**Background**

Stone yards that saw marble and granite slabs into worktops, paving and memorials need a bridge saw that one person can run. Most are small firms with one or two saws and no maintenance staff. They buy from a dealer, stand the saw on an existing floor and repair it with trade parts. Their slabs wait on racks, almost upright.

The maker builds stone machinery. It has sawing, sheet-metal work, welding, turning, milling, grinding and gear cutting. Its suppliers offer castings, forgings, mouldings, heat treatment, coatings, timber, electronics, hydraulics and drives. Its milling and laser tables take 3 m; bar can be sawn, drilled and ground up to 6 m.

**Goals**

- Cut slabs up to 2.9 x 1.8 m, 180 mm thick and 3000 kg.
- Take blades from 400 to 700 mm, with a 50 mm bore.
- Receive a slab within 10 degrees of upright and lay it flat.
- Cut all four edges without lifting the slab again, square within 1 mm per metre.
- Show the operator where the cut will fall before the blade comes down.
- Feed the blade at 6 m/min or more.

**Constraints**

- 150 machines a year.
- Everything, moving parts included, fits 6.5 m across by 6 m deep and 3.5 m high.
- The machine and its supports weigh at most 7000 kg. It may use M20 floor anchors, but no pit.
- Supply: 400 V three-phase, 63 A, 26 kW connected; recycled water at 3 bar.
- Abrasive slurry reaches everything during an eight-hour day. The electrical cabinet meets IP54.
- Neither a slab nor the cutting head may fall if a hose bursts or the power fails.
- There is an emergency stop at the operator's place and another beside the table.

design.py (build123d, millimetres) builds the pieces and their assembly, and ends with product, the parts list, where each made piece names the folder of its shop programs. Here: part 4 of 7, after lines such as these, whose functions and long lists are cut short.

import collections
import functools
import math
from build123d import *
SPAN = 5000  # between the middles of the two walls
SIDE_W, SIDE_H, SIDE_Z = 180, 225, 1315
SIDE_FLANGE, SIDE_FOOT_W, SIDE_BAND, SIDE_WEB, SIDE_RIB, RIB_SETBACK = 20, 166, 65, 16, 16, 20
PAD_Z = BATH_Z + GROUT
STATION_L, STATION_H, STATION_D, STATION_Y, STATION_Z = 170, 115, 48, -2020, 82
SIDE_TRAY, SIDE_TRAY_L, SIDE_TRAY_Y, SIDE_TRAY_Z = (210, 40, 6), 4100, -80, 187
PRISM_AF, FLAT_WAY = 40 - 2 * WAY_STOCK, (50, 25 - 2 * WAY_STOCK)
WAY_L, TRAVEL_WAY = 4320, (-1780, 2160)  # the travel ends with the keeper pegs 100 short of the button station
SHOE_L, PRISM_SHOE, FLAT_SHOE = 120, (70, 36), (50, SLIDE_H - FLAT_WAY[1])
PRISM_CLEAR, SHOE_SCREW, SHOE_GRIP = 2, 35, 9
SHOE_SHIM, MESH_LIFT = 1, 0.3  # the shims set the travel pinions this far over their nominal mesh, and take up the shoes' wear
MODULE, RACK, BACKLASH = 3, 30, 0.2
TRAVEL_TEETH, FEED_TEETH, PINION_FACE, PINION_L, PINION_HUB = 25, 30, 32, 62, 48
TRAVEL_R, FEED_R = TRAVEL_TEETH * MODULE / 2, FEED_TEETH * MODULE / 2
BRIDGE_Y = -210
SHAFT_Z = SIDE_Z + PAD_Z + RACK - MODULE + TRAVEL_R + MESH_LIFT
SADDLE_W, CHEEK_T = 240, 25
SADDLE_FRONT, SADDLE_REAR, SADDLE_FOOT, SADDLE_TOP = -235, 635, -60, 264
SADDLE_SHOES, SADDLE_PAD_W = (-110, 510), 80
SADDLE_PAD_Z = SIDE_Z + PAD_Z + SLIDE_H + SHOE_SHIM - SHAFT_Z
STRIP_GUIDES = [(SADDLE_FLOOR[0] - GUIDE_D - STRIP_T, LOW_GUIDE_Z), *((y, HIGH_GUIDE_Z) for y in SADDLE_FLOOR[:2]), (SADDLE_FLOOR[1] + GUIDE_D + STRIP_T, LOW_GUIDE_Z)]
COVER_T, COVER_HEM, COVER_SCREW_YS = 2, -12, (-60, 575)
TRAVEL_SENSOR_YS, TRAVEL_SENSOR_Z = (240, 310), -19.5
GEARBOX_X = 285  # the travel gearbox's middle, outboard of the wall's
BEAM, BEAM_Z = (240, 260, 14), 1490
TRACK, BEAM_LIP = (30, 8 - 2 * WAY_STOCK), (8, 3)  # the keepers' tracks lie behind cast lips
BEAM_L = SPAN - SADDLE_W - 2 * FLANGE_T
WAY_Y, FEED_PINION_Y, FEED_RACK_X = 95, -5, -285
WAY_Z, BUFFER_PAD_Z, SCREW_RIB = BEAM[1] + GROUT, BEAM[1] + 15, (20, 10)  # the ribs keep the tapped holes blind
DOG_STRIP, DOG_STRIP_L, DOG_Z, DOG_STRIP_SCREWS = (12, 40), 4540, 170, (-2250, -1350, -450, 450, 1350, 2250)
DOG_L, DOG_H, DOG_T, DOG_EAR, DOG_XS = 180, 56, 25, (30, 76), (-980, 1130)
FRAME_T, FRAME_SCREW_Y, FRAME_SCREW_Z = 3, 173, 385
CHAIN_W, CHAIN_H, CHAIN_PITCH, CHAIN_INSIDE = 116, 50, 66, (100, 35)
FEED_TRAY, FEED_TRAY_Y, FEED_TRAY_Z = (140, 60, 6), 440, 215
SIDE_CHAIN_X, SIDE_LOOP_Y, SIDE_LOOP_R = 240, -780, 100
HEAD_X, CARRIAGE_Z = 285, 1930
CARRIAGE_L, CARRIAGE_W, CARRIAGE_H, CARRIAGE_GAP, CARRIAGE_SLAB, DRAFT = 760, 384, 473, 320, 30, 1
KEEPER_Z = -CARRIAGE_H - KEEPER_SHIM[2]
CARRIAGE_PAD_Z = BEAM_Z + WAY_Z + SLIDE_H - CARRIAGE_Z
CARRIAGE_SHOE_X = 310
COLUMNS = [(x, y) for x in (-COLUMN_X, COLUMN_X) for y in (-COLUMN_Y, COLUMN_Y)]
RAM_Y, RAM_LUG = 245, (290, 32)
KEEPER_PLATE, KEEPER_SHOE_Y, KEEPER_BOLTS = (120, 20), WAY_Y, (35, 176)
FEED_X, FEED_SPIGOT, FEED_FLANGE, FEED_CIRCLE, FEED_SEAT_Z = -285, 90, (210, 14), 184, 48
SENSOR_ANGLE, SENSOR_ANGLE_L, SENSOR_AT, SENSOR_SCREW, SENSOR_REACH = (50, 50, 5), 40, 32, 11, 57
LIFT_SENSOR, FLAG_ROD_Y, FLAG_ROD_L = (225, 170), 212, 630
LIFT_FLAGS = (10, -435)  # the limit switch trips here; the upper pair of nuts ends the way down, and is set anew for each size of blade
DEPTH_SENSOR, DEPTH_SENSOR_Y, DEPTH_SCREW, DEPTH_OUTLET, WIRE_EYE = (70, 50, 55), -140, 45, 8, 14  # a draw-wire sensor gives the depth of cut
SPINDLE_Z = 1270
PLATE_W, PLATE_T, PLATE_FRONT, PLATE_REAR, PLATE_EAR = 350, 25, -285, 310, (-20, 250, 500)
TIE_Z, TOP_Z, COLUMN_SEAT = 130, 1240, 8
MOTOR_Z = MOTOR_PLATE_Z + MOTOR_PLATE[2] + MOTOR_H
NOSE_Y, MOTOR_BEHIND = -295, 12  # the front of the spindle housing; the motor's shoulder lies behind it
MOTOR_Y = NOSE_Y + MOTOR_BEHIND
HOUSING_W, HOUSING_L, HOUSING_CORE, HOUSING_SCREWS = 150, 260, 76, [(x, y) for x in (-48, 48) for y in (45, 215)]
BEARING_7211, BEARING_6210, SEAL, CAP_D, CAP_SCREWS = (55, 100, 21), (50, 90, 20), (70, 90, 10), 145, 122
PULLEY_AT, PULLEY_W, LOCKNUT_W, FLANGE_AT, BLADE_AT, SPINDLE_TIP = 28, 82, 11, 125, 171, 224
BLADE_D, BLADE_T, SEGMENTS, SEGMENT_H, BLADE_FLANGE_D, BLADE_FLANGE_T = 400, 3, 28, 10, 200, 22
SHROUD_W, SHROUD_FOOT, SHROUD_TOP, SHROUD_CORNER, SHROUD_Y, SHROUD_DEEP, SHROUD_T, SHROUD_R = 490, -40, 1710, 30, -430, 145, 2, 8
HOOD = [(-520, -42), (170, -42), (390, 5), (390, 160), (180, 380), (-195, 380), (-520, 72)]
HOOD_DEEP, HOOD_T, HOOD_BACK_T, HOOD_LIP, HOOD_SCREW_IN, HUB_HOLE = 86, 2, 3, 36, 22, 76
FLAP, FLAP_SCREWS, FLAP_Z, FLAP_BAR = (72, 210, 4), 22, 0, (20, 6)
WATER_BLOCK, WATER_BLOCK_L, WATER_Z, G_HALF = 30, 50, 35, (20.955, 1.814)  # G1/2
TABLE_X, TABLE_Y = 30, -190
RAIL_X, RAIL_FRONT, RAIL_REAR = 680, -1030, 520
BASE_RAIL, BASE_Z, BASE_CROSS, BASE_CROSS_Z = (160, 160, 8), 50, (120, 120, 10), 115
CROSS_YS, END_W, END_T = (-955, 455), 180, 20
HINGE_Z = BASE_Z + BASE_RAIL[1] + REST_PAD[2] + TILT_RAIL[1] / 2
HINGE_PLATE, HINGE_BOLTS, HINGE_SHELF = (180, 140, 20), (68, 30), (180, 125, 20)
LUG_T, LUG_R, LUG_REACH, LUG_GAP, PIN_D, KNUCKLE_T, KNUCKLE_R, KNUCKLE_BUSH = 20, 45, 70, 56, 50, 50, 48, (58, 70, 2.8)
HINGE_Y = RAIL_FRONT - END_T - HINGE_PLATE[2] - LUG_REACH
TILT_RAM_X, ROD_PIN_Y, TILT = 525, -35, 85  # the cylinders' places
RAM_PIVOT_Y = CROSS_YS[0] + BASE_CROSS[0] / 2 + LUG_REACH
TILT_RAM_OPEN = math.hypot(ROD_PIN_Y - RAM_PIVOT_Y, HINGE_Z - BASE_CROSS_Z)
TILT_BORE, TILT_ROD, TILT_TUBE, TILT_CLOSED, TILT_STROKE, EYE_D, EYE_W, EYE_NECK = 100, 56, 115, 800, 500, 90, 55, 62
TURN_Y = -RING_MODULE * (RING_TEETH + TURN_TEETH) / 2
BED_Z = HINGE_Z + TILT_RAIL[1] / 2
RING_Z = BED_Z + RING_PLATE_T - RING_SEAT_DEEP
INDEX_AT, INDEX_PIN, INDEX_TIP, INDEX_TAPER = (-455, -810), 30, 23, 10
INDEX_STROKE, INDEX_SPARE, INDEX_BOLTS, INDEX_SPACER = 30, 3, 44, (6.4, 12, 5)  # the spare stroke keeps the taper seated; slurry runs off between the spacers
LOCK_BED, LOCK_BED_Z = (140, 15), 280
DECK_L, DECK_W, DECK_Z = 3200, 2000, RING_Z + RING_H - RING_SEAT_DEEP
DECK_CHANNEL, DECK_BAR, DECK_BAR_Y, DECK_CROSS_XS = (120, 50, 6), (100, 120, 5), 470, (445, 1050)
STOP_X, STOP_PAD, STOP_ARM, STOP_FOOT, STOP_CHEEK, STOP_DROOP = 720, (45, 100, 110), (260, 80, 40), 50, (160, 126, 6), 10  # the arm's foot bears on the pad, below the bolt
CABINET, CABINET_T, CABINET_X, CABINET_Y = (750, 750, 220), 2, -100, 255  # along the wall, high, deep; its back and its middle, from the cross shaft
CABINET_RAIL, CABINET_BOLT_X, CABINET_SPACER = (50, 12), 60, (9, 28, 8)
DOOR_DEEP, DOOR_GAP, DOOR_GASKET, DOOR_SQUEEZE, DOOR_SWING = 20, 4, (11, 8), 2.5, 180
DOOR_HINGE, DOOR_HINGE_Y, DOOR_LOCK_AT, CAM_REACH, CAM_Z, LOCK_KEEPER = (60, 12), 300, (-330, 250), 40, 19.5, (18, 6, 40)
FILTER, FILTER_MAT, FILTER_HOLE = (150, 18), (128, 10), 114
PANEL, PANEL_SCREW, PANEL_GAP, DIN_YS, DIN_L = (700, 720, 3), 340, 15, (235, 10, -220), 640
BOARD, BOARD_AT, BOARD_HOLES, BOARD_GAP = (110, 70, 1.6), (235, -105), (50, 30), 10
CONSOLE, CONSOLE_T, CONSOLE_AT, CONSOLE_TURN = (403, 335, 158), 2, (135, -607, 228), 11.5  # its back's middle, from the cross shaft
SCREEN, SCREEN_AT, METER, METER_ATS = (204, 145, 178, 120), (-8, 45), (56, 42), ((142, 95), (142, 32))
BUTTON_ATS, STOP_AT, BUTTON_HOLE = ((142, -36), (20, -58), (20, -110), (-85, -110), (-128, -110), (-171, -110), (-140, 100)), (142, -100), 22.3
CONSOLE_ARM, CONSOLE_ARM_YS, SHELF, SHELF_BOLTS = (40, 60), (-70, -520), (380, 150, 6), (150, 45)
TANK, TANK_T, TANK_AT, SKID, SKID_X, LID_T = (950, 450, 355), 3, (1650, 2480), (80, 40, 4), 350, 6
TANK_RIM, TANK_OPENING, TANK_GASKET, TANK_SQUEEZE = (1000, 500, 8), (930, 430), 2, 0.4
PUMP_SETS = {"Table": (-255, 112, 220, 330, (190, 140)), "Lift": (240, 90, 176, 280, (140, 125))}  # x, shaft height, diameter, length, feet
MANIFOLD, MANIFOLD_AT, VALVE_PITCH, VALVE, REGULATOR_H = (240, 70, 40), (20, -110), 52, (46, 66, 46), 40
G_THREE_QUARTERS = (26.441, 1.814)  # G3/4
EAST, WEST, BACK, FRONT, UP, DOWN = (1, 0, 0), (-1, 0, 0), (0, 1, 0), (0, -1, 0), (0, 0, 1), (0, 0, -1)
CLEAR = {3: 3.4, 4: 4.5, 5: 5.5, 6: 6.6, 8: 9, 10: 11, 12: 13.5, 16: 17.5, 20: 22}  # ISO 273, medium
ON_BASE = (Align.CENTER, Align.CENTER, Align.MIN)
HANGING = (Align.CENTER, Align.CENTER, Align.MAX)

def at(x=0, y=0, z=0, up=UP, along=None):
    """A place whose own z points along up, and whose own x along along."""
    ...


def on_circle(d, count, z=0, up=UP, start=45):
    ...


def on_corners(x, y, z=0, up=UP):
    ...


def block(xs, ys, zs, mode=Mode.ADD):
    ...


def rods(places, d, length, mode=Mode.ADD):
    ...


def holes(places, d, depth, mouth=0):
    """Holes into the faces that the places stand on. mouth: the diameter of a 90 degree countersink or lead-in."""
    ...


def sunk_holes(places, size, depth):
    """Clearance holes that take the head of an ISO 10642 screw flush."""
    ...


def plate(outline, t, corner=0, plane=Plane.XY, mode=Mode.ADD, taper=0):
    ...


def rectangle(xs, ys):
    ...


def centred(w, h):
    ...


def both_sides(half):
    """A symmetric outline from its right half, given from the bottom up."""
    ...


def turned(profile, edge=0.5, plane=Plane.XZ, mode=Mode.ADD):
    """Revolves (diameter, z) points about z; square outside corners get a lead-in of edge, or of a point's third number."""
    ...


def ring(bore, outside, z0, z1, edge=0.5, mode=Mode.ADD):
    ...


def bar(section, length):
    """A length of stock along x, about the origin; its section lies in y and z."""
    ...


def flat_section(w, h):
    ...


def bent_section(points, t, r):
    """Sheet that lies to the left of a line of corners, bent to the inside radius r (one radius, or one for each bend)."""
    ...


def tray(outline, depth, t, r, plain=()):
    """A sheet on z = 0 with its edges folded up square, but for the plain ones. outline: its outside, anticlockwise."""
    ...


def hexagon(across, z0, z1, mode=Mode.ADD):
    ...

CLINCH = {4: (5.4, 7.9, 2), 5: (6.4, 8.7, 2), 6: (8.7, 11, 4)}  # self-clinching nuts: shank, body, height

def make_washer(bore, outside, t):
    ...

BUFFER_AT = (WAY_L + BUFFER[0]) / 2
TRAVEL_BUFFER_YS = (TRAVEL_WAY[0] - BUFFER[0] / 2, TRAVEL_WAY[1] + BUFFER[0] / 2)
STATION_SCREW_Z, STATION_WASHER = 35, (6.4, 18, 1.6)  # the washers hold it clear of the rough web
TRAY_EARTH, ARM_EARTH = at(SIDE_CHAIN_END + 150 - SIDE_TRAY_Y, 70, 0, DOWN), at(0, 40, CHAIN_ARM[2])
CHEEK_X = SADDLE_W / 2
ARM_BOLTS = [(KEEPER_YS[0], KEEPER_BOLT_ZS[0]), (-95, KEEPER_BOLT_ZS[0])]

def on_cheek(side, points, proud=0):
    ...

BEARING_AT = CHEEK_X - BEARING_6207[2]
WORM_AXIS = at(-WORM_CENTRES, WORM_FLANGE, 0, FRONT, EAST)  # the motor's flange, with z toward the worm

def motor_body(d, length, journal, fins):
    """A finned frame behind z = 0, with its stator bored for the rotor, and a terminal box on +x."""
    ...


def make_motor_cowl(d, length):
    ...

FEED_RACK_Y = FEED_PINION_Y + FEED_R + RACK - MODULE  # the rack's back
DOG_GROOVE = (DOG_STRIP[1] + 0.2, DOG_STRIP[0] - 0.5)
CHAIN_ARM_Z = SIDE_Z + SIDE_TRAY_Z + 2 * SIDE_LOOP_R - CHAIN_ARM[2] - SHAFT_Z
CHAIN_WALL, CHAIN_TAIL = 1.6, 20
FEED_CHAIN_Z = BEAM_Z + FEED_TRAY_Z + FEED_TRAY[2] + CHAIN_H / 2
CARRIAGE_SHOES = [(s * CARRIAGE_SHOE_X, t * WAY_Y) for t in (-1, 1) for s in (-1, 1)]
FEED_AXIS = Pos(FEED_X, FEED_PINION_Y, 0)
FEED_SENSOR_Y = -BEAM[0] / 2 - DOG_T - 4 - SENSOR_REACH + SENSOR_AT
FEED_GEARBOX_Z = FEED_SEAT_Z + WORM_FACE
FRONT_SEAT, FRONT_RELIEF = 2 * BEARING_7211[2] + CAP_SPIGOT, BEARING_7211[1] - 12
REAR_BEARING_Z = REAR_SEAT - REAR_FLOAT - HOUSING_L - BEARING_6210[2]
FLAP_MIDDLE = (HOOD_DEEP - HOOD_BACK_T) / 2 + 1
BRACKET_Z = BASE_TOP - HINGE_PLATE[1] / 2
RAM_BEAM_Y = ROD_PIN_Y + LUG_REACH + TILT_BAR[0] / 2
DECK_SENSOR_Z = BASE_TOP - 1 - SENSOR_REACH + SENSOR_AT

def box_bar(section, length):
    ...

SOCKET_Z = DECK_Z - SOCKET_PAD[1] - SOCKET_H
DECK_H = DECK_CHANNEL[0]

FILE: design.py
def make_stop_pad():
    with BuildPart() as pad:
        bar(flat_section(*STOP_PAD[:2]), STOP_PAD[2])
        holes([at(0, -STOP_PAD[0] / 2, 0, FRONT)], 20, STOP_PAD[0])
    return pad.part


STOP_PIVOT = (STOP_FOOT - STOP_ARM[0]) / 2  # from the arm's middle


def make_stop_arm():
    """Slackened and swung up, it carries half of the slab on the tilted deck."""
    long, wide, t = STOP_ARM
    with BuildPart() as arm:
        bar(flat_section(wide, t), long + STOP_FOOT)
        holes([at(STOP_PIVOT, 0, t / 2)], CLEAR[20], t)
    return arm.part


def make_stop_cheek():
    """Its folded end bears on the deck's edge, so that the bolt squeezes the arm."""
    wide, high, t = STOP_CHEEK
    with BuildPart() as cheek:
        extrude(Plane.XZ * bent_section([(wide / 2, t), (-wide / 2, t), (-wide / 2, DECK_CHANNEL[1] - DECK_CHANNEL[2] - STOP_PAD[0] - STOP_ARM[2])], t, t), amount=high / 2, both=True)
        holes([at(z=t)], CLEAR[20], t)
    return cheek.part


# ================================================================ cabinet and console

CABINET_FOOT = SADDLE_TOP + COVER_T + CABINET_RAIL[1] + CABINET_SPACER[2]
CABINET_BOLTS = [at(y - CABINET_Y, -CABINET[1] / 2, x - CABINET_X, FRONT) for y in COVER_SCREW_YS for x in (-CABINET_BOLT_X, CABINET_BOLT_X)]
DOOR_Z = CABINET[2] + DOOR_GASKET[1] - DOOR_SQUEEZE + CABINET_T  # its outer face
HINGE_OFF, HINGE_SCREW, HINGE_LEAF_T = DOOR_GAP + CABINET_T + DOOR_HINGE[1] / 2 + 1, (-28, 18), 3
DOOR_HINGES = [at(CABINET[0] / 2 + HINGE_OFF, s * DOOR_HINGE_Y, DOOR_Z - DOOR_DEEP, BACK, UP) for s in (-1, 1)]  # z along the pin, x toward the door's face, y away from the wall
LEAF_SCREWS = [at(HINGE_SCREW[0], -HINGE_OFF, s * HINGE_SCREW[1], BACK) for s in (-1, 1)]
CABINET_DOOR_SCREWS = [hinge * screw for hinge in DOOR_HINGES for screw in LEAF_SCREWS]
DOOR_LOCKS = [at(DOOR_LOCK_AT[0], s * DOOR_LOCK_AT[1], DOOR_Z, UP, WEST) for s in (-1, 1)]
GLAND, POWER_GLAND, SIGNAL_GLAND = 25, 32, 16
CABINET_GLANDS = [at(-CABINET[0] / 2, -338, 150, WEST), *(at(CABINET[0] / 2, y, z, EAST) for y in (-235, -180, -125, -70, -15) for z in (90, 145))]
GLAND_SIZES = (GLAND, POWER_GLAND, POWER_GLAND, GLAND, GLAND, SIGNAL_GLAND, GLAND, GLAND, SIGNAL_GLAND, SIGNAL_GLAND, SIGNAL_GLAND, GLAND)  # the last is the console's
ISOLATOR_AT, ISOLATOR_BODY = at(CABINET[0] / 2, -315, 110, EAST), (54, 64, 60)  # on a fixed wall, so that no mains lead crosses the hinges
CABINET_EARTH, DOOR_EARTH, CONSOLE_EARTH = at(CABINET[0] / 2, -315, 50, EAST), at(-330, -200, 0, DOWN), at(150, -110, 0, DOWN)
CABINET_DOUBLER = (96, 184, 5)
FAN, FAN_SCREW, FAN_AT = (120, 38), 52.5, at(CABINET[0] / 2, 250, 88, EAST, BACK)
DOOR_VENT, FILTER_SCREWS = at(0, -270, 0, DOWN, WEST), on_corners(FAN_SCREW, FAN_SCREW)


def make_cabinet_rail():
    with BuildPart() as rail:
        bar(flat_section(*CABINET_RAIL), SADDLE_W)
        sunk_holes([at(s * (CHEEK_X - CHEEK_T / 2), 0, CABINET_RAIL[1] / 2) for s in (-1, 1)], 8, CABINET_RAIL[1])
        holes([at(s * CABINET_BOLT_X, 0, CABINET_RAIL[1] / 2) for s in (-1, 1)], 8, CABINET_RAIL[1])
    return rail.part


def make_cabinet_foot():
    """Welded on the floor inside, it carries the bolts' pull to the walls."""
    with BuildPart() as foot:
        plate(centred(*CABINET_DOUBLER[:2]), CABINET_DOUBLER[2], 5)
        holes([at(0, s * CABINET_BOLT_X, CABINET_DOUBLER[2]) for s in (-1, 1)], CLEAR[8], CABINET_DOUBLER[2])
    return foot.part


def make_cabinet():
    """Its back lies on z = 0 and faces the table. Its corners are welded shut; with gasket and filters it is IP54."""
    with BuildPart() as cabinet:
        tray(centred(*CABINET[:2]), CABINET[2], CABINET_T, CABINET_T)
        holes(on_corners(PANEL_SCREW, PANEL_SCREW, 0, DOWN), CLEAR[6], CABINET_T)
        holes(CABINET_BOLTS, CLEAR[8], CABINET_T)
        holes(CABINET_DOOR_SCREWS, CLINCH[5][0], CABINET_T)
        for place, d in zip(CABINET_GLANDS, GLAND_SIZES):
            holes([place], d + 0.5, CABINET_T)
        holes([ISOLATOR_AT], BUTTON_HOLE, CABINET_T)
        holes([CABINET_EARTH], CLEAR[6], CABINET_T)
        holes([FAN_AT * place for place in FILTER_SCREWS], CLEAR[4], CABINET_T)
        holes([FAN_AT], FILTER_HOLE, CABINET_T)
    return cabinet.part


DOOR_PLACE = at(0, 0, DOOR_Z, DOWN, WEST)


def make_cabinet_door():
    """Its corners are welded shut."""
    grow = 2 * (CABINET_T + DOOR_GAP)
    with BuildPart() as door:
        tray(centred(CABINET[0] + grow, CABINET[1] + grow), DOOR_DEEP, CABINET_T, CABINET_T)
        holes([DOOR_PLACE.inverse() * place for place in DOOR_LOCKS], BUTTON_HOLE, CABINET_T)
        holes([DOOR_EARTH], CLEAR[6], CABINET_T)
        holes([DOOR_VENT], FILTER_HOLE, CABINET_T)
        holes([DOOR_VENT * place for place in FILTER_SCREWS], CLINCH[4][0], CABINET_T)
    return door.part


def make_gasket(long, wide, section):
    """A frame of foam strip; long and wide: its outside."""
    with BuildPart() as gasket:
        plate(centred(long, wide), section[1])
        plate(centred(long - 2 * section[0], wide - 2 * section[0]), section[1], mode=Mode.SUBTRACT)
    return gasket.part


def make_fixed_leaf():
    """With the pin and the outer knuckles; the other leaf meets its block when the door has swung right round."""
    (long, d), third = DOOR_HINGE, DOOR_HINGE[0] / 6
    with BuildPart() as leaf:
        block((HINGE_SCREW[0] - 10, -d), (-HINGE_OFF, HINGE_LEAF_T - HINGE_OFF), (-long / 2, long / 2))
        block((-1.5 * d, -2), (-HINGE_OFF, 0), (-long / 2, long / 2))
        ring(0, d, -long / 2, long / 2, 0)
        ring(d / 2, d + 0.2, -third - 0.1, third + 0.1, 0, Mode.SUBTRACT)
        holes([place * Pos(0, 0, HINGE_LEAF_T) for place in LEAF_SCREWS], CLEAR[5], HINGE_LEAF_T)
    return leaf.part


def make_door_leaf():
    d, third = DOOR_HINGE[1], DOOR_HINGE[0] / 6
    with BuildPart() as leaf:
        block((2, DOOR_DEEP - 2 * CABINET_T - 1), (-d / 2 - 1, 0), (-third, third))
        ring(0, d, -third, third, 0)
        ring(0, d / 2 + 0.1, -third, third, 0, Mode.SUBTRACT)
    return leaf.part


def make_door_lock():
    """It goes in from behind, and its nut lies on the door's face, on z = 0."""
    with BuildPart() as housing:
        turned([(12.1, 8), (22, 8), (22, -CABINET_T), (32, -CABINET_T), (32, 0.1 - CAM_Z), (12.1, 0.1 - CAM_Z), (12.1, -12.1), (18.1, -12.1), (18.1, -7.9), (12.1, -7.9)], 0)
    return housing.part


def make_lock_cam():
    """A square key turns it behind the keeper; the ramps on its edges draw the door into its gasket."""
    with BuildPart() as cam:
        turned([(0, -CAM_Z), (12, -CAM_Z), (12, -12), (18, -12), (18, -8), (12, -8), (12, 0), (0, 0)], 0)
        Box(8, 8, 7, align=ON_BASE)
        plate(rectangle((-9, CAM_REACH), (-9, 9)), 4, 6, Plane.XY.offset(-CAM_Z - 4))
        for s in (-1, 1):
            plate([(s * 2, -CAM_Z), (s * 9, -CAM_Z), (s * 9, -CAM_Z - DOOR_SQUEEZE - 0.5)], CAM_REACH, plane=Plane.YZ.offset(10), mode=Mode.SUBTRACT)
    return cam.part


def make_lock_keeper():
    with BuildPart() as keeper:
        bar(flat_section(*LOCK_KEEPER[:2]), LOCK_KEEPER[2])
    return keeper.part


def make_air_filter():
    """Louvres that slope down and out, toward -y, in front of a mat."""
    (wide, deep), (mat, t) = FILTER, FILTER_MAT
    with BuildPart() as frame:
        plate(centred(wide, wide), deep, 8)
        ring(0, mat, 0, t, 0, Mode.SUBTRACT)
        for y in range(-40, 41, 10):
            plate([(y, t), (y + 7, t), (y - 1, deep), (y - 8, deep)], 88, plane=Plane.YZ.offset(-44), mode=Mode.SUBTRACT)
        holes([place * Pos(0, 0, deep) for place in FILTER_SCREWS], CLEAR[4], deep)
    return frame.part


def make_filter_mat():
    return make_washer(0, *FILTER_MAT)


DIN_SCREWS = (-DIN_L / 2 + 12, DIN_L / 2 - 12)
BOARD_POSTS = [Pos(*BOARD_AT) * place for place in on_corners(*BOARD_HOLES)]


def make_mounting_panel():
    t = PANEL[2]
    with BuildPart() as panel:
        plate(centred(*PANEL[:2]), t, 5)
        holes(on_corners(PANEL_SCREW, PANEL_SCREW, t), CLEAR[6], t)
        holes([at(x, y, t) for x in DIN_SCREWS for y in DIN_YS], CLINCH[5][0], t)
        holes([Pos(0, 0, t) * place for place in BOARD_POSTS], 3, t)
    return panel.part


def make_standoff(d, across, high, stud=0):
    """Tapped right through, or with a stud under it."""
    with BuildPart() as post:
        hexagon(across, 0, high)
        holes([at(z=high)], d, high - 3 * bool(stud))
        if stud:
            ring(0, d, -stud, 0, 0.3)
    return post.part


DIN_SECTION = [(13.5, 0), (13.5, 6.5), (17.5, 6.5), (17.5, 7.5), (12.5, 7.5), (12.5, 1)]  # EN 60715, 35 x 7.5


def make_din_rail():
    with BuildPart() as rail:
        plate(both_sides(DIN_SECTION), DIN_L, plane=Plane.YZ.offset(-DIN_L / 2))
        holes([at(x, 0, 1) for x in DIN_SCREWS], CLEAR[5], 1)
    return rail.part


# name: what it is, width, height, depth, grams, rail, and the places along it
SWITCHGEAR = {
    "Main breaker": ("circuit breaker, three poles, 63 A", 54, 85, 72, 380, 0, (-270,)),
    "Main contactor": ("safety contactor, three poles, 65 A, coil 24 V DC", 55, 122, 120, 950, 0, (-195,)),
    "Soft starter": ("soft starter, 400 V, 18.5 kW, 38 A, with overload relay", 90, 160, 150, 1700, 0, (-95,)),
    "Inverter": ("frequency inverter, 400 V, 1.5 kW, 4 A, with brake output and safe torque off", 75, 150, 145, 1200, 0, (30, 125)),
    "Drive breaker": ("circuit breaker, three poles, 10 A", 54, 85, 72, 360, 0, (205,)),
    "Control breaker": ("circuit breaker, two poles, 2 A", 36, 85, 72, 240, 0, (265,)),
    "Pump starter": ("motor starter with short-circuit and overload trips, 400 V, 4 kW, 10 A, coil 24 V DC", 45, 150, 105, 620, 1, (-270, -215)),
    "Power supply": ("power supply, 400 V to 24 V DC, 10 A, 240 W", 63, 125, 114, 1000, 1, (-130,)),
    "Safety relay": ("two-channel safety relay, 24 V DC", 23, 100, 115, 200, 1, (-65,)),
    "PLC": ("PLC, 24 inputs, 16 outputs, with fast counter, 4 to 20 mA input and RS-485, 24 V DC", 175, 90, 85, 600, 1, (70,)),
    "DC breaker": ("circuit breaker, one pole, 24 V DC, 10 A", 18, 85, 72, 120, 1, (185,)),
    "Terminal row": ("terminal blocks, 9 of 16 mm2 and 44 double-deck of 2.5 mm2", 340, 55, 48, 800, 2, (-20,)),
    "Earth block": ("earth terminal blocks, 8 of 16 mm2, clamped to the rail", 68, 55, 48, 250, 2, (190,)),
}


TERMINAL_PITCH = 17
terminal_count = lambda wide: wide // TERMINAL_PITCH


def make_switchgear(wide, high, deep):
    """A case with a row of terminals along its top and its bottom; two springy catches snap under the rail's lips."""
    with BuildPart() as case:
        side = [(high / 2, 4), (high / 2, 0.7 * deep), (0.3 * high, 0.7 * deep), (0.3 * high, deep)]
        plate(both_sides(side), wide, plane=Plane.YZ.offset(-wide / 2))
        plate(both_sides([(18.2, 4), (16.9, 6), (16.9, 6.5), (17.5, 6.5), (17.5, 7.5)]), wide, plane=Plane.YZ.offset(-wide / 2), mode=Mode.SUBTRACT)
        for s in (-1, 1):
            block((-wide, wide), (s * 16.5, s * 17.5), (7.5, 24), Mode.SUBTRACT)
            block((-wide, wide), (s * 19.2, s * 21.2), (0, 24), Mode.SUBTRACT)
        count = terminal_count(wide)
        holes([at((k - (count - 1) / 2) * TERMINAL_PITCH, s * 0.4 * high, 0.7 * deep) for k in range(count) for s in (-1, 1)], 7, 4)
    return case.part


def make_valve_board():
    with BuildPart() as board:
        plate(centred(*BOARD[:2]), BOARD[2])
        holes(on_corners(*BOARD_HOLES, BOARD[2]), 3.2, BOARD[2])
    return board.part


def make_cabinet_fan():
    size, deep = FAN
    with BuildPart() as fan:
        plate(centred(size, size), deep, 6)
        ring(50, size - 6, 0, deep, 0, Mode.SUBTRACT)
        with PolarLocations(41, 5):
            Box(36, 30, 2, rotation=(30, 0, 0), align=(Align.CENTER, Align.MIN, Align.MIN))
        holes(on_corners(FAN_SCREW, FAN_SCREW, 0, DOWN), 4, 12)
    return fan.part


def make_gland(d):
    """Its thread has a pitch of 1.5, and its shoulder lies on z = 0."""
    with BuildPart() as gland:
        hexagon(d + 8, 0, 7)
        turned([(0, -10), (d, -10), (d, 7), (d + 6, 7), (d + 6, 22), (d - 1, 28), (0, 28)])
        holes([at(z=28)], d - 5, 38)
    return gland.part


def make_gland_nut(d):
    with BuildPart() as nut:
        hexagon(d + 7, 0, 6)
        rods([at()], d, 6, Mode.SUBTRACT)
    return nut.part


CONSOLE_SCREWS = [at(s * CONSOLE[0] / 2, y, CONSOLE[2] - 18, (s, 0, 0)) for s in (-1, 1) for y in (-145, 145)]
CONSOLE_BOLTS = [at(a * SHELF_BOLTS[0], -CONSOLE[1] / 2, SHELF[1] / 2 + b * SHELF_BOLTS[1], FRONT) for a in (-1, 1) for b in (-1, 1)]
CONSOLE_GLAND = at(-CONSOLE[0] / 2, 20, 45, WEST)
FASCIA_SETBACK, FASCIA_DEEP = 4, 22
FASCIA_GAP, FASCIA_GASKET = 2, (3, 6)  # a foam strip seals the gap, in front of the shims that fill it at each screw
LAP_SHIM = (4.3, 8, FASCIA_GAP)
FASCIA_PLACE = at(0, 0, CONSOLE[2] - FASCIA_SETBACK, DOWN, WEST)


def make_console():
    """Its corners are welded shut."""
    with BuildPart() as console:
        tray(centred(*CONSOLE[:2]), CONSOLE[2], CONSOLE_T, CONSOLE_T)
        holes(CONSOLE_SCREWS, CLEAR[4], CONSOLE_T)
        holes(CONSOLE_BOLTS, CLEAR[6], CONSOLE_T)
        holes([CONSOLE_GLAND], GLAND + 0.5, CONSOLE_T)
        holes([CONSOLE_EARTH], CLEAR[6], CONSOLE_T)
    return console.part


def on_fascia(x, y):
    """A place on the fascia's face, as the operator sees it."""
    return at(-x, y, 0, DOWN, WEST)


SCREEN_TAPS, METER_TAPS = on_corners(SCREEN[0] / 2 - 6, SCREEN[1] / 2 - 6, 0, DOWN), on_circle(62, 2, 0, DOWN)
INSTRUMENT_SCREWS = [on_fascia(*p) * tap * Pos(0, 0, CONSOLE_T) for points, taps in (([SCREEN_AT], SCREEN_TAPS), (METER_ATS, METER_TAPS)) for p in points for tap in taps]


def make_fascia():
    shrink = 2 * (CONSOLE_T + FASCIA_GAP)
    with BuildPart() as fascia:
        tray(centred(CONSOLE[0] - shrink, CONSOLE[1] - shrink), FASCIA_DEEP, CONSOLE_T, CONSOLE_T)
        holes([FASCIA_PLACE.inverse() * place * Pos(0, 0, -shrink / 2) for place in CONSOLE_SCREWS], CLINCH[4][0], CONSOLE_T)
        holes([on_fascia(*p) for p in (*BUTTON_ATS, STOP_AT)], BUTTON_HOLE, CONSOLE_T)
        holes([on_fascia(*p) for p in METER_ATS], METER[1] + 0.5, CONSOLE_T)
        holes(INSTRUMENT_SCREWS, CLEAR[3], CONSOLE_T)
        with Locations(on_fascia(*SCREEN_AT)):
            Box(SCREEN[2] + 1, SCREEN[3] + 1, CONSOLE_T, align=HANGING, mode=Mode.SUBTRACT)
    return fascia.part


SCREEN_GLASS = (154, 88, 6)


def make_screen_case():
    with BuildPart() as case:
        plate(centred(*SCREEN[:2]), SCREEN_GLASS[2], 6)
        Box(*SCREEN[2:], 34, align=HANGING)
        holes(SCREEN_TAPS, 3, 5)
        with Locations((0, 8, SCREEN_GLASS[2])):
            Box(*SCREEN_GLASS[:2], 2, align=HANGING, mode=Mode.SUBTRACT)
    return case.part


def make_screen_glass():
    with BuildPart() as glass:
        with Locations((0, 8, SCREEN_GLASS[2] - 2)):
            Box(*SCREEN_GLASS[:2], 1.5, align=ON_BASE)
    return glass.part


def make_meter():
    with BuildPart() as meter:
        plate(centred(METER[0], METER[0]), 8, 3)
        Cylinder(METER[1] / 2, 45, align=HANGING)
        holes(METER_TAPS, 3, 5)
        block((-23, 23), (-14, 23), (6, 8), Mode.SUBTRACT)
    return meter.part


def make_operator(profile):
    """What shows of a 22 mm button or switch, with its threaded barrel."""
    with BuildPart() as head:
        turned([(0, -14), (22, -14), (22, 0), (29.5, 0), (29.5, 10), *profile])
    return head.part


PUSH_BUTTON = [(22, 10), (22, 13), (0, 13)]
MUSHROOM = [(24, 10), (24, 20), (40, 20), (40, 31), (34, 37), (0, 39)]
ROTARY_KNOB = [(44, 10), (44, 16), (26, 18), (24, 36), (0, 36)]


def make_contact_block(wide=30, high=40, deep=40):
    """It screws on the barrel from behind; its front lies on z = 0."""
    with BuildPart() as contacts:
        ring(0, 29, -8, 0)
        block((-wide / 2, wide / 2), (-high / 2, high / 2), (-8 - deep, -8))
        holes([at()], 22, 15)
    return contacts.part


CONSOLE_PLACE = Pos(*CONSOLE_AT) * Rot(0, 0, CONSOLE_TURN) * at(up=WEST, along=FRONT)  # on the right saddle
SHELF_PLACE = CONSOLE_PLACE * at(0, -CONSOLE[1] / 2, SHELF[1] / 2, FRONT, EAST)
CONSOLE_ARM_Z = CONSOLE_AT[2] - CONSOLE[1] / 2 - SHELF[2] - CONSOLE_ARM[1] / 2
LASER_FOOT, LASER_SCREWS = (52, 24, 4), (-18, 18)
BLADE_Y = NOSE_Y - BLADE_AT - BLADE_T / 2
LASER_PLACE = at(5, BLADE_Y, CONSOLE_AT[2] - CONSOLE[1] / 2 - SHELF[2], DOWN, BACK)


def make_console_arm():
    middle = sum(CONSOLE_ARM_YS) / 2
    with BuildPart() as arm:
        bar(flat_section(*CONSOLE_ARM), CONSOLE_ARM_YS[0] - CONSOLE_ARM_YS[1])
        holes([at(y - middle, -CONSOLE_ARM[0] / 2, z - CONSOLE_ARM_Z, FRONT) for y, z in ARM_BOLTS], CLEAR[10], CONSOLE_ARM[0])
    return arm.part


def make_console_shelf():
    """Its top lies on z = 0, and its ear lies on the arm."""
    (long, wide, t), local = SHELF, SHELF_PLACE.inverse()
    half, rear = long / 2, math.copysign(wide / 2, (local * CONSOLE_PLACE).position.Y)
    with BuildPart() as shelf:
        plate([(-half - 15, -rear), (half, -rear), (half, rear), (-50, rear), (-80, 1.85 * rear), (-half - 15, 1.85 * rear)], t, 8)
        holes([local * CONSOLE_PLACE * place * Pos(0, 0, t) for place in CONSOLE_BOLTS], 6, t)
        holes([local * LASER_PLACE * Pos(x, 0, 0) for x in LASER_SCREWS], 5, t)
    return shelf.part


def make_line_laser():
    """On a swivel foot, in the plane of the blade; it points along -y and dips toward the deck."""
    with BuildPart() as laser:
        plate(centred(*LASER_FOOT[:2]), LASER_FOOT[2], 4)
        block((-5, 5), (-9, 9), (0, 24))
        with Locations(at(0, -22, 34, (0, -math.cos(math.radians(15)), math.sin(math.radians(15))))):
            Cylinder(12, 105)
        holes([at(x, 0, LASER_FOOT[2]) for x in LASER_SCREWS], CLEAR[5], LASER_FOOT[2])
    return laser.part


# ================================================================ hydraulic power unit

LID_SCREWS = [*((k * 260, s * 238) for k in (-1.5, -0.5, 0.5, 1.5) for s in (-1, 1)), *((s * 488, k * 200) for k in (-1, 0, 1) for s in (-1, 1))]
RIM_TOP = TANK[2] + TANK_RIM[2]
LID_TOP = RIM_TOP + TANK_GASKET - TANK_SQUEEZE + LID_T
PUMP_Y, PUMP_FOOT_T, PUMP_SETBACK, PUMP_L = -70, 12, 60, 125
MANIFOLD_SCREWS = [(MANIFOLD_AT[0] + s * (MANIFOLD[0] / 2 - 9), MANIFOLD_AT[1]) for s in (-1, 1)]
FILLER_AT, RETURN_AT, DIP_PIPE_TOP, FILTER_TOP = (20, 175), (20, 70), 22, 120
SUCTIONS = [(x - 75, PUMP_Y - PUMP_L + 35) for x, *_ in PUMP_SETS.values()]


def pump_bolts(x, feet):
    return [(x + s * feet[0] / 2, PUMP_Y + PUMP_SETBACK + y) for s in (-1, 1) for y in (0, feet[1])]


def pump_taps(high, feet):
    return [at(x, -high, PUMP_Y - y, FRONT) for x, y in pump_bolts(0, feet)]


def make_tank():
    """Floor and long walls in one; the ends and the rim are welded on, oil-tight."""
    half = [(TANK[1] / 2, 0), (TANK[1] / 2, TANK[2])]
    with BuildPart() as tank:
        bar(bent_section([*((-y, z) for y, z in reversed(half)), *half], TANK_T, TANK_T), TANK[0] - 2 * TANK_T)
    return tank.part


def make_tank_end():
    with BuildPart() as end:
        plate(rectangle((-TANK[1] / 2, TANK[1] / 2), (0, TANK[2])), TANK_T)
        fillet(end.edges().filter_by(Axis.Z).group_by(Axis.Y)[0], 2 * TANK_T)
    return end.part


def tank_frame(t, hole):
    """The screws lie outside the tank's walls."""
    with BuildPart() as frame:
        plate(centred(*TANK_RIM[:2]), t, 10)
        plate(centred(*TANK_OPENING), t, 10, mode=Mode.SUBTRACT)
        holes([at(x, y, t) for x, y in LID_SCREWS], hole, t)
    return frame.part


def make_tank_rim():
    return tank_frame(TANK_RIM[2], 6)


def make_tank_gasket():
    return tank_frame(TANK_GASKET, CLEAR[6])


def make_tank_skid():
    return box_bar(SKID, TANK[1])


def make_tank_lid():
    on_top = lambda points: [at(x, y, LID_T) for x, y in points]
    with BuildPart() as lid:
        plate(centred(*TANK_RIM[:2]), LID_T, 10)
        holes(on_top(LID_SCREWS), CLEAR[6], LID_T)
        holes(on_top(p for x, *_, feet in PUMP_SETS.values() for p in pump_bolts(x, feet)), CLEAR[8], LID_T)
        holes(on_top(MANIFOLD_SCREWS), CLEAR[8], LID_T)
        holes(on_top([*SUCTIONS, RETURN_AT, FILLER_AT]), G_THREE_QUARTERS[0], LID_T)
    return lid.part


def make_motor_pump(high, d, length, feet):
    """A foot motor along z with a gear pump on its flange; its feet stand at y = -high."""
    with BuildPart() as unit:
        for x, y in pump_bolts(0, feet):
            zs = (PUMP_Y - y - 18, PUMP_Y - y + 18)
            block((x * 0.45, x + math.copysign(14, x)), (-high, PUMP_FOOT_T - high), zs)
            block((x * 0.45, x * 0.68), (-high, -0.25 * d), zs)
        motor_body(d, length, 20, 28)
        add(make_motor_cowl(d, length))
        turned([(0, -0.1 * d), (0.75 * d, -0.1 * d), (0.75 * d, 10), (90, 55), (0, 55)], 1)
        plate(centred(76, 96), PUMP_L - 55, 14, Plane.XY.offset(55))
        holes(pump_taps(high, feet), 8, PUMP_FOOT_T)
    return unit.part


def make_manifold():
    """Four size 6 stations, for lift, tilt, turn and index, with relief and check valves inside, and a port for the gauge."""
    with BuildPart() as manifold:
        Box(*MANIFOLD, align=ON_BASE)
        holes([at(x - MANIFOLD_AT[0], 0, MANIFOLD[2]) for x, _ in MANIFOLD_SCREWS], CLEAR[8], MANIFOLD[2])
    return manifold.part


def make_solenoid_valve(coils=(-1, 1)):
    with BuildPart() as valve:
        Box(*VALVE, align=ON_BASE)
        rods([at(0, s * VALVE[1] / 2, 24, (0, s, 0)) for s in coils], 40, 56)
    return valve.part


def make_flow_regulator():
    """A sandwich plate under each valve, pressure-compensated, with a knob for each direction."""
    with BuildPart() as regulator:
        Box(*VALVE[:2], REGULATOR_H, align=ON_BASE)
        rods([at(s * VALVE[0] / 4, -VALVE[1] / 2, REGULATOR_H / 2, FRONT) for s in (-1, 1)], 20, 35)
    return regulator.part


def make_creep_valve():
    """On the back of the turn's regulator; it switches a second, fine orifice in."""
    with BuildPart() as valve:
        turned([(0, 0), (22, 0), (22, 8), (36, 8), (36, 55), (0, 55)], 1)
    return valve.part


def make_return_filter():
    with BuildPart() as canister:
        hexagon(32, 0, 12)
        turned([(0, -300), (22, -300), (22, -12), (G_THREE_QUARTERS[0], -12), (G_THREE_QUARTERS[0], 12), (76, 12), (76, FILTER_TOP, 4), (0, FILTER_TOP)])
        holes([at(z=-300, up=DOWN)], 18, 300)
    return canister.part


def make_filler_cap():
    with BuildPart() as cap:
        turned([(0, -12), (G_THREE_QUARTERS[0], -12), (G_THREE_QUARTERS[0], 0), (40, 0), (40, 20), (76, 20), (76, 48, 4), (0, 48)])
    return cap.part


def make_dip_pipe():
    with BuildPart() as pipe:
        hexagon(32, 0, 8)
        turned([(0, -300), (22, -300), (22, -12), (G_THREE_QUARTERS[0], -12), (G_THREE_QUARTERS[0], 8), (22, 8), (22, DIP_PIPE_TOP), (0, DIP_PIPE_TOP)])
        holes([at(z=DIP_PIPE_TOP)], 18, DIP_PIPE_TOP + 300)
    return pipe.part


def make_pressure_gauge():
    """On a standpipe at the manifold's end; the dial faces -y."""
    with BuildPart() as gauge:
        ring(0, 16, 0, REGULATOR_H + 70)
        rods([at(0, 14, REGULATOR_H + 96, FRONT)], 63, 28)
        holes([at(0, -14, REGULATOR_H + 96, FRONT)], 56, 2)
    return gauge.part


# ================================================================ where the links stand

SIDES, HAND = (-1, 1), {-1: "left", 1: "right"}
ALONG_Y = Rot(0, 0, 90)
outward = lambda s: (s, 0, 0)
behind = lambda place, t: place * at(z=-t, up=DOWN)  # the far face of a sheet
raised = lambda places, z: [place * Pos(0, 0, z) for place in places]
spread = lambda frames, places: [frame * place for frame in frames for place in places]

WALLS = [Pos(s * SPAN / 2, 0, 0) for s in SIDES]
WALL_FACES = spread(WALLS, [Rot(0, 0, 0), Rot(0, 0, 180)])
RIGHT_BEAM = WALLS[1] * Pos(0, 0, SIDE_Z)
SIDE_BEAMS = [WALLS[0] * Pos(0, 0, SIDE_Z) * Rot(0, 0, 180), RIGHT_BEAM]
STATION = RIGHT_BEAM * at(-SIDE_WEB / 2 - STATION_WASHER[2], STATION_Y, STATION_Z, WEST, FRONT)

SIDE_CHAIN = RIGHT_BEAM * at(SIDE_CHAIN_X, 0, SIDE_TRAY_Z + CHAIN_H / 2, EAST, BACK)

LEFT_SADDLE, RIGHT_SADDLE = SADDLES = [Pos(s * SPAN / 2, BRIDGE_Y, SHAFT_Z) for s in SIDES]
SADDLE_PADS = [at(0, y, SADDLE_PAD_Z, DOWN, BACK) for y in SADDLE_SHOES]
SADDLE_SHOE_PLACES = raised(SADDLE_PADS, SHOE_SHIM)
TRAVEL_PHASE = math.degrees(-BRIDGE_Y / TRAVEL_R) % (360 / TRAVEL_TEETH)  # the pinions have rolled here from the racks' middles
LEFT_SHAFT, RIGHT_SHAFT = SHAFTS = [saddle * Rot(TRAVEL_PHASE, 0, 0) * at(up=outward(s), along=UP) for s, saddle in zip(SIDES, SADDLES)]
TRAVEL_BEARINGS = spread(SHAFTS, [at(z=BEARING_AT), at(z=-BEARING_AT, up=DOWN)])
INNER_CHEEKS = [saddle * at(-s * CHEEK_X, 0, 0, outward(-s), (0, -s, 0)) for s, saddle in zip(SIDES, SADDLES)]
on_inner_cheeks = lambda points, proud, along=UP: [saddle * at(-s * (CHEEK_X + proud), y, z, outward(-s), along) for s, saddle in zip(SIDES, SADDLES) for y, z in points]
on_outer_cheek = lambda points, proud: spread([RIGHT_SADDLE], on_cheek(1, points, proud))
ADAPTER = LEFT_SADDLE * at(-CHEEK_X, 0, 0, WEST, UP)
TRAVEL_GEARBOX = LEFT_SADDLE * at(-GEARBOX_X, 0, 0, EAST, DOWN)
TRAVEL_WORM = TRAVEL_GEARBOX * WORM_AXIS * Rot(0, 0, 180)
ENCODER = RIGHT_SADDLE * at(CHEEK_X, 0, 0, EAST, UP)
BRIDGE = Pos(0, BRIDGE_Y, BEAM_Z)
TRAVEL_PRISM, TRAVEL_FLAT = (wall * Pos(0, sum(TRAVEL_WAY) / 2, SIDE_Z + PAD_Z + high / 2) * ALONG_Y for wall, high in zip(WALLS, (PRISM_AF, FLAT_WAY[1])))
ROLLERS = {f"roller {k}": [place] for k, place in enumerate(spread(SADDLES, [at(0, y, z, EAST, UP) for y, z in STRIP_GUIDES]), 1)}
FEED_PRISM, FEED_FLAT = (BRIDGE * Pos(0, s * WAY_Y, WAY_Z + high / 2) for s, high in zip(SIDES, (PRISM_AF, FLAT_WAY[1])))
TRACKS = [BRIDGE * at(0, s * WAY_Y, TRACK[1] / 2, DOWN, EAST) for s in SIDES]
BUFFERS = {"frame": spread(WALLS, [Pos(0, y, SIDE_Z + PAD_Z) * ALONG_Y for y in TRAVEL_BUFFER_YS]), "bridge": spread([BRIDGE], on_corners(BUFFER_AT, WAY_Y, BUFFER_PAD_Z))}
FEED_RACK = BRIDGE * at(FEED_RACK_X, FEED_RACK_Y, WAY_Z + RACK / 2, FRONT, EAST)
DOG_STRIP_PLACE = BRIDGE * Pos(0, -(BEAM[0] + DOG_STRIP[0]) / 2, DOG_Z)
DOGS = [BRIDGE * at(x, DOG_GROOVE[1] - DOG_STRIP[0] - BEAM[0] / 2, DOG_Z, FRONT, WEST) for x in DOG_XS]
BELLOWS_ENDS = [(-BEAM_L / 2, HEAD_X - CARRIAGE_L / 2), (HEAD_X + CARRIAGE_L / 2, BEAM_L / 2)]
frame_screws = lambda ends: [BRIDGE * at(x + s * FRAME_T, t * FRAME_SCREW_Y, FRAME_SCREW_Z, outward(s)) for x, s in ends for t in SIDES]
FEED_CHAIN = at(0, BRIDGE_Y + FEED_TRAY_Y, FEED_CHAIN_Z, FRONT, EAST)
inside_chain = lambda chain, fixings: [behind(chain * place, CHAIN_WALL) for place in fixings]

CABINET_BACK = RIGHT_SADDLE * at(CABINET_X, CABINET_Y, CABINET_FOOT + CABINET[1] / 2, EAST, BACK)
CABINET_RAILS = [RIGHT_SADDLE * Pos(0, y, SADDLE_TOP + COVER_T + CABINET_RAIL[1] / 2) for y in COVER_SCREW_YS]
DOOR = CABINET_BACK * DOOR_PLACE
LOCKS = {f"{name} lock": [CABINET_BACK * place] for name, place in zip(("lower", "upper"), DOOR_LOCKS)}
FILTERS = {"bridge": [CABINET_BACK * FAN_AT], "door": [DOOR * DOOR_VENT]}
PANEL_FACE = CABINET_BACK * Pos(0, 0, CABINET_T + PANEL_GAP + PANEL[2])
CONSOLE_BACK = RIGHT_SADDLE * CONSOLE_PLACE
FASCIA = CONSOLE_BACK * FASCIA_PLACE
BUTTONS, STOP_BUTTON, ISOLATOR = [FASCIA * on_fascia(*p) for p in BUTTON_ATS], FASCIA * on_fascia(*STOP_AT), CABINET_BACK * ISOLATOR_AT
EARTH_STUDS = [CABINET_BACK * CABINET_EARTH, DOOR * DOOR_EARTH, CONSOLE_BACK * CONSOLE_EARTH]
EARTHED = {"bridge": EARTH_STUDS[::2], "door": EARTH_STUDS[1:2]}
SIDE_TRAY_PLACE = RIGHT_BEAM * at(SIDE_W / 2, SIDE_TRAY_Y, SIDE_TRAY_Z, DOWN, BACK)
CHAIN_ARM_PLACE = RIGHT_SADDLE * at(CHEEK_X, FEED_TRAY_Y, CHAIN_ARM_Z, UP, FRONT)
EARTH_SCREWS = {"frame": [SIDE_TRAY_PLACE * TRAY_EARTH], "bridge": [CHAIN_ARM_PLACE * ARM_EARTH]}
GLANDS = [*spread([CABINET_BACK], CABINET_GLANDS), CONSOLE_BACK * CONSOLE_GLAND]
glands_of = lambda size: [place for place, d in zip(GLANDS, GLAND_SIZES) if d == size]

CARRIAGE = Pos(HEAD_X, BRIDGE_Y, CARRIAGE_Z)
BUSHES = spread([CARRIAGE], [*(at(x, y) for x, y in COLUMNS), *(at(x, y, -CARRIAGE_H, DOWN) for x, y in COLUMNS)])
PRISM_SHOES = {"bridge": spread([LEFT_SADDLE], SADDLE_SHOE_PLACES), "carriage": [CARRIAGE * at(x, y, CARRIAGE_PAD_Z, DOWN, EAST) for x, y in CARRIAGE_SHOES if y < 0]}
FLAT_SHOES = {"bridge": spread([RIGHT_SADDLE], SADDLE_SHOE_PLACES), "carriage": [CARRIAGE * at(x, y, CARRIAGE_PAD_Z, DOWN, EAST) for x, y in CARRIAGE_SHOES if y > 0]}
BEDDED_SHOES = PRISM_SHOES["carriage"] + FLAT_SHOES["carriage"]
KEEPER_SHOES = spread([CARRIAGE], on_corners(CARRIAGE_SHOE_X, KEEPER_SHOE_Y, KEEPER_Z))
SHOE_SCREWS = [Pos(s * SHOE_SCREW, 0, SHOE_GRIP) for s in SIDES]
FEED_DRIVE = CARRIAGE * FEED_AXIS
FEED_SHAFT = FEED_DRIVE * Rot(0, 0, math.degrees((HEAD_X + FEED_X - FEED_RACK_X) / FEED_R) % (360 / FEED_TEETH))
FEED_GEARBOX = FEED_DRIVE * Pos(0, 0, FEED_GEARBOX_Z)
FEED_WORM = FEED_GEARBOX * WORM_AXIS

HEAD = Pos(HEAD_X, BRIDGE_Y, SPINDLE_Z)
NOSE, MOTOR = HEAD * at(0, NOSE_Y, 0, FRONT, EAST), HEAD * at(0, MOTOR_Y, MOTOR_Z, FRONT, EAST)
TAIL = NOSE * at(z=-HOUSING_L, up=DOWN)
FRONT_BEARINGS = raised([NOSE], -FRONT_SEAT) + raised([NOSE], BEARING_7211[2] - FRONT_SEAT)
REAR_BEARING = NOSE * at(z=REAR_BEARING_Z + BEARING_6210[2], up=DOWN)
LIFT_RAM, LIFT_FOOT = HEAD * Pos(0, RAM_Y, TOP_Z), CARRIAGE * Pos(0, RAM_Y, RAM_LUG[1] - CARRIAGE_H)
FLAG_ROD = HEAD * Pos(LIFT_SENSOR[0], FLAG_ROD_Y, TOP_Z + PLATE_T)
FLAG_ZS = [CARRIAGE_Z + SENSOR_AT - SPINDLE_Z - TOP_Z - PLATE_T - lift for lift in LIFT_FLAGS]
DEPTH_PLACE, WIRE_EYE_PLACE = CARRIAGE * Pos(0, DEPTH_SENSOR_Y, 0), HEAD * at(0, DEPTH_SENSOR_Y, TOP_Z, DOWN, EAST)
SHROUD = HEAD * at(0, SHROUD_Y, 0, BACK, WEST)
HOOD_BACK, HOOD_FACE = HEAD * at(0, SHROUD_Y, 0, FRONT, EAST), SHROUD * Pos(0, 0, -HOOD_DEEP - 1)
FLAP_SEAT = HOOD_FACE * at(-HOOD[0][0] - HOOD_T, FLAP_Z, FLAP_MIDDLE, WEST, UP)
WATER_INLET = HEAD * Pos(HOOD[2][0] + WATER_BLOCK / 2, BLADE_Y, WATER_Z)
NOZZLE = WATER_INLET * at(z=-WATER_BLOCK_L / 2, up=FRONT, along=EAST)

TABLE = Pos(TABLE_X, TABLE_Y, 0)
rail_ends = lambda z, proud=0: [TABLE * at(s * RAIL_X, RAIL_FRONT - proud, z, FRONT, EAST) for s in SIDES]
rear_ends = lambda z: [TABLE * at(s * RAIL_X, RAIL_REAR, z, BACK, WEST) for s in SIDES]
rail_corners = lambda inset: [(s, y) for s in SIDES for y in (RAIL_FRONT + inset, RAIL_REAR - inset)]
HINGE_PLATES = {"frame": rail_ends(BRACKET_Z, END_T), "tilt_frame": rail_ends(HINGE_Z, END_T)}
BRACKET_Y = RAIL_FRONT - END_T - HINGE_PLATE[2]
HINGES = [TABLE * at(s * RAIL_X, HINGE_Y, HINGE_Z, outward(s), FRONT) for s in SIDES]
KNUCKLES = [TABLE * at(s * RAIL_X, HINGE_Y, HINGE_Z, EAST, UP) for s in SIDES]
RAM_PIVOTS = [TABLE * at(s * TILT_RAM_X, RAM_PIVOT_Y, BASE_CROSS_Z, outward(-s), BACK) for s in SIDES]
ROD_PIVOTS = [TABLE * at(s * TILT_RAM_X, ROD_PIN_Y, HINGE_Z, outward(-s), FRONT) for s in SIDES]
LUGS = [Pos(0, 0, s * (LUG_GAP + LUG_T) / 2) for s in SIDES]
PINS = {"frame": raised(RAM_PIVOTS, LUG_GAP / 2 + LUG_T), "tilt_frame": raised(HINGES + ROD_PIVOTS, LUG_GAP / 2 + LUG_T)}
RAM_SLOPE = math.degrees(math.atan2(HINGE_Z - BASE_CROSS_Z, ROD_PIN_Y - RAM_PIVOT_Y))
TILT_RAMS = [TABLE * Pos(s * TILT_RAM_X, RAM_PIVOT_Y, BASE_CROSS_Z) * Rot(RAM_SLOPE, 0, 0) * ALONG_Y for s in SIDES]
TILT_RODS = [ram * Pos(TILT_RAM_OPEN - TILT_CLOSED, 0, 0) for ram in TILT_RAMS]
BED, RING = TABLE * Pos(0, 0, BED_Z), TABLE * Pos(0, 0, RING_Z)
ORBIT, INDEX, TURN_ENCODER = BED * Pos(0, TURN_Y, 0), TABLE * Pos(*INDEX_AT, LOCK_BED_Z), BED * at(up=DOWN, along=BACK)
INDEX_RAM = INDEX * Pos(0, 0, -INDEX_SPACER[2])
SOCKETS = [TABLE * Rot(0, 0, 90 * k) * Pos(*INDEX_AT, SOCKET_Z) for k in range(4)]
ORBIT_AXIS = ORBIT * ALONG_Y
DECK = TABLE * Pos(0, 0, DECK_Z + DECK_H / 2)
DECK_RIB_XS = [s * x for x in DECK_CROSS_XS for s in SIDES]
OUTRIGGERS = [*((x, s) for x in DECK_RIB_XS for s in SIDES), *((s * STOP_X, -1) for s in SIDES)]  # the last two back the slab stops
STOPS = [DECK * at(s * STOP_X, DECK_CHANNEL[1] - DECK_CHANNEL[2] - DECK_W / 2 - STOP_PAD[0], 0, FRONT, EAST) for s in SIDES]

SENSOR_ANGLES = {
    "frame": [TABLE * at(RAIL_X - BASE_RAIL[0] / 2, RAM_BEAM_Y, DECK_SENSOR_Z - SENSOR_AT, WEST, FRONT)],
    "bridge": [RIGHT_SADDLE * at(CHEEK_X, y, TRAVEL_SENSOR_Z + SENSOR_AT, EAST, FRONT) for y in TRAVEL_SENSOR_YS],
    "carriage": [*(CARRIAGE * at(s * CARRIAGE_L / 2, FEED_SENSOR_Y - SENSOR_AT, BEAM_Z + DOG_Z - CARRIAGE_Z, outward(s), (0, 0, -s)) for s in SIDES),
                 CARRIAGE * Pos(LIFT_SENSOR[0], LIFT_SENSOR[1] - SENSOR_AT, 0)],
}
on_each = lambda lots, places: {body: spread(frames, places) for body, frames in lots.items()}
SENSORS = on_each(SENSOR_ANGLES, [at(0, 0, SENSOR_AT, FRONT)])

TANK_FLOOR = Pos(*TANK_AT, SKID[1])
LID = TANK_FLOOR * Pos(0, 0, LID_TOP)
PUMPS = {name: LID * at(x, PUMP_Y, high, FRONT, EAST) for name, (x, high, *_) in PUMP_SETS.items()}
VALVE_BANK = LID * Pos(*MANIFOLD_AT, 0)
STATIONS = [VALVE_BANK * Pos((k - 1.5) * VALVE_PITCH, 0, MANIFOLD[2]) for k in range(4)]

# The slides run until their shoes meet the buffers.
TRAVEL = [end - s * SHOE_L / 2 - y - BRIDGE_Y for s, end, y in zip(SIDES, TRAVEL_WAY, SADDLE_SHOES)]
FEED = [s * ((WAY_L - SHOE_L) / 2 - CARRIAGE_SHOE_X) - HEAD_X for s in SIDES]
TRAVEL_RATIO, FEED_RATIO = 100, 60


# ================================================================ lists for the product

Copy = collections.namedtuple("Copy", "name piece body place shape")
COPIES, PARTS = [], {}


def placed(piece, part, **bodies):
    """The copies of a piece; each keyword names the body that carries those places."""
    lot = [(body.replace("_", " "), place) for body, places in bodies.items() for place in places]
    copies = [Copy(f"{piece}-{k}", piece, body, place, place * part) for k, (body, place) in enumerate(lot, 1)]
    COPIES.extend(copies)
    PARTS[piece] = part
    return [copy.shape for copy in copies]


def on_din_rail(piece):
    _, wide, high, deep, _, rail, places = SWITCHGEAR[piece]
    return placed(piece, make_switchgear(wide, high, deep), bridge=[PANEL_FACE * Pos(x, DIN_YS[rail], 0) for x in places])


def pick(*pieces, on=None, side=0):
    """Copies of some pieces: all, or those on one body, or those on one side of the machine."""
    return [c for c in COPIES if c.piece in pieces and on in (None, c.body) and side * c.place.position.X >= 0]


def numbers(vector):
    return [round(v, 4) + 0 for v in vector]


def point(place, x=0, y=0, z=0):
    return numbers((place * Pos(x, y, z)).position)


def heading(place, way=UP):
    return numbers((place * Pos(*way)).position - place.position)


def put(copies, *moves):
    """Steps for copies that come in along their own axes. moves: the way out from the place, as (x, y, z) lengths."""
    steps = collections.defaultdict(list)
    for copy in copies:
        steps[tuple(tuple(heading(copy.place, move)) for move in moves)].append(copy.name)
    return [{"put": names, **way_in(*path)} for path, names in steps.items()]
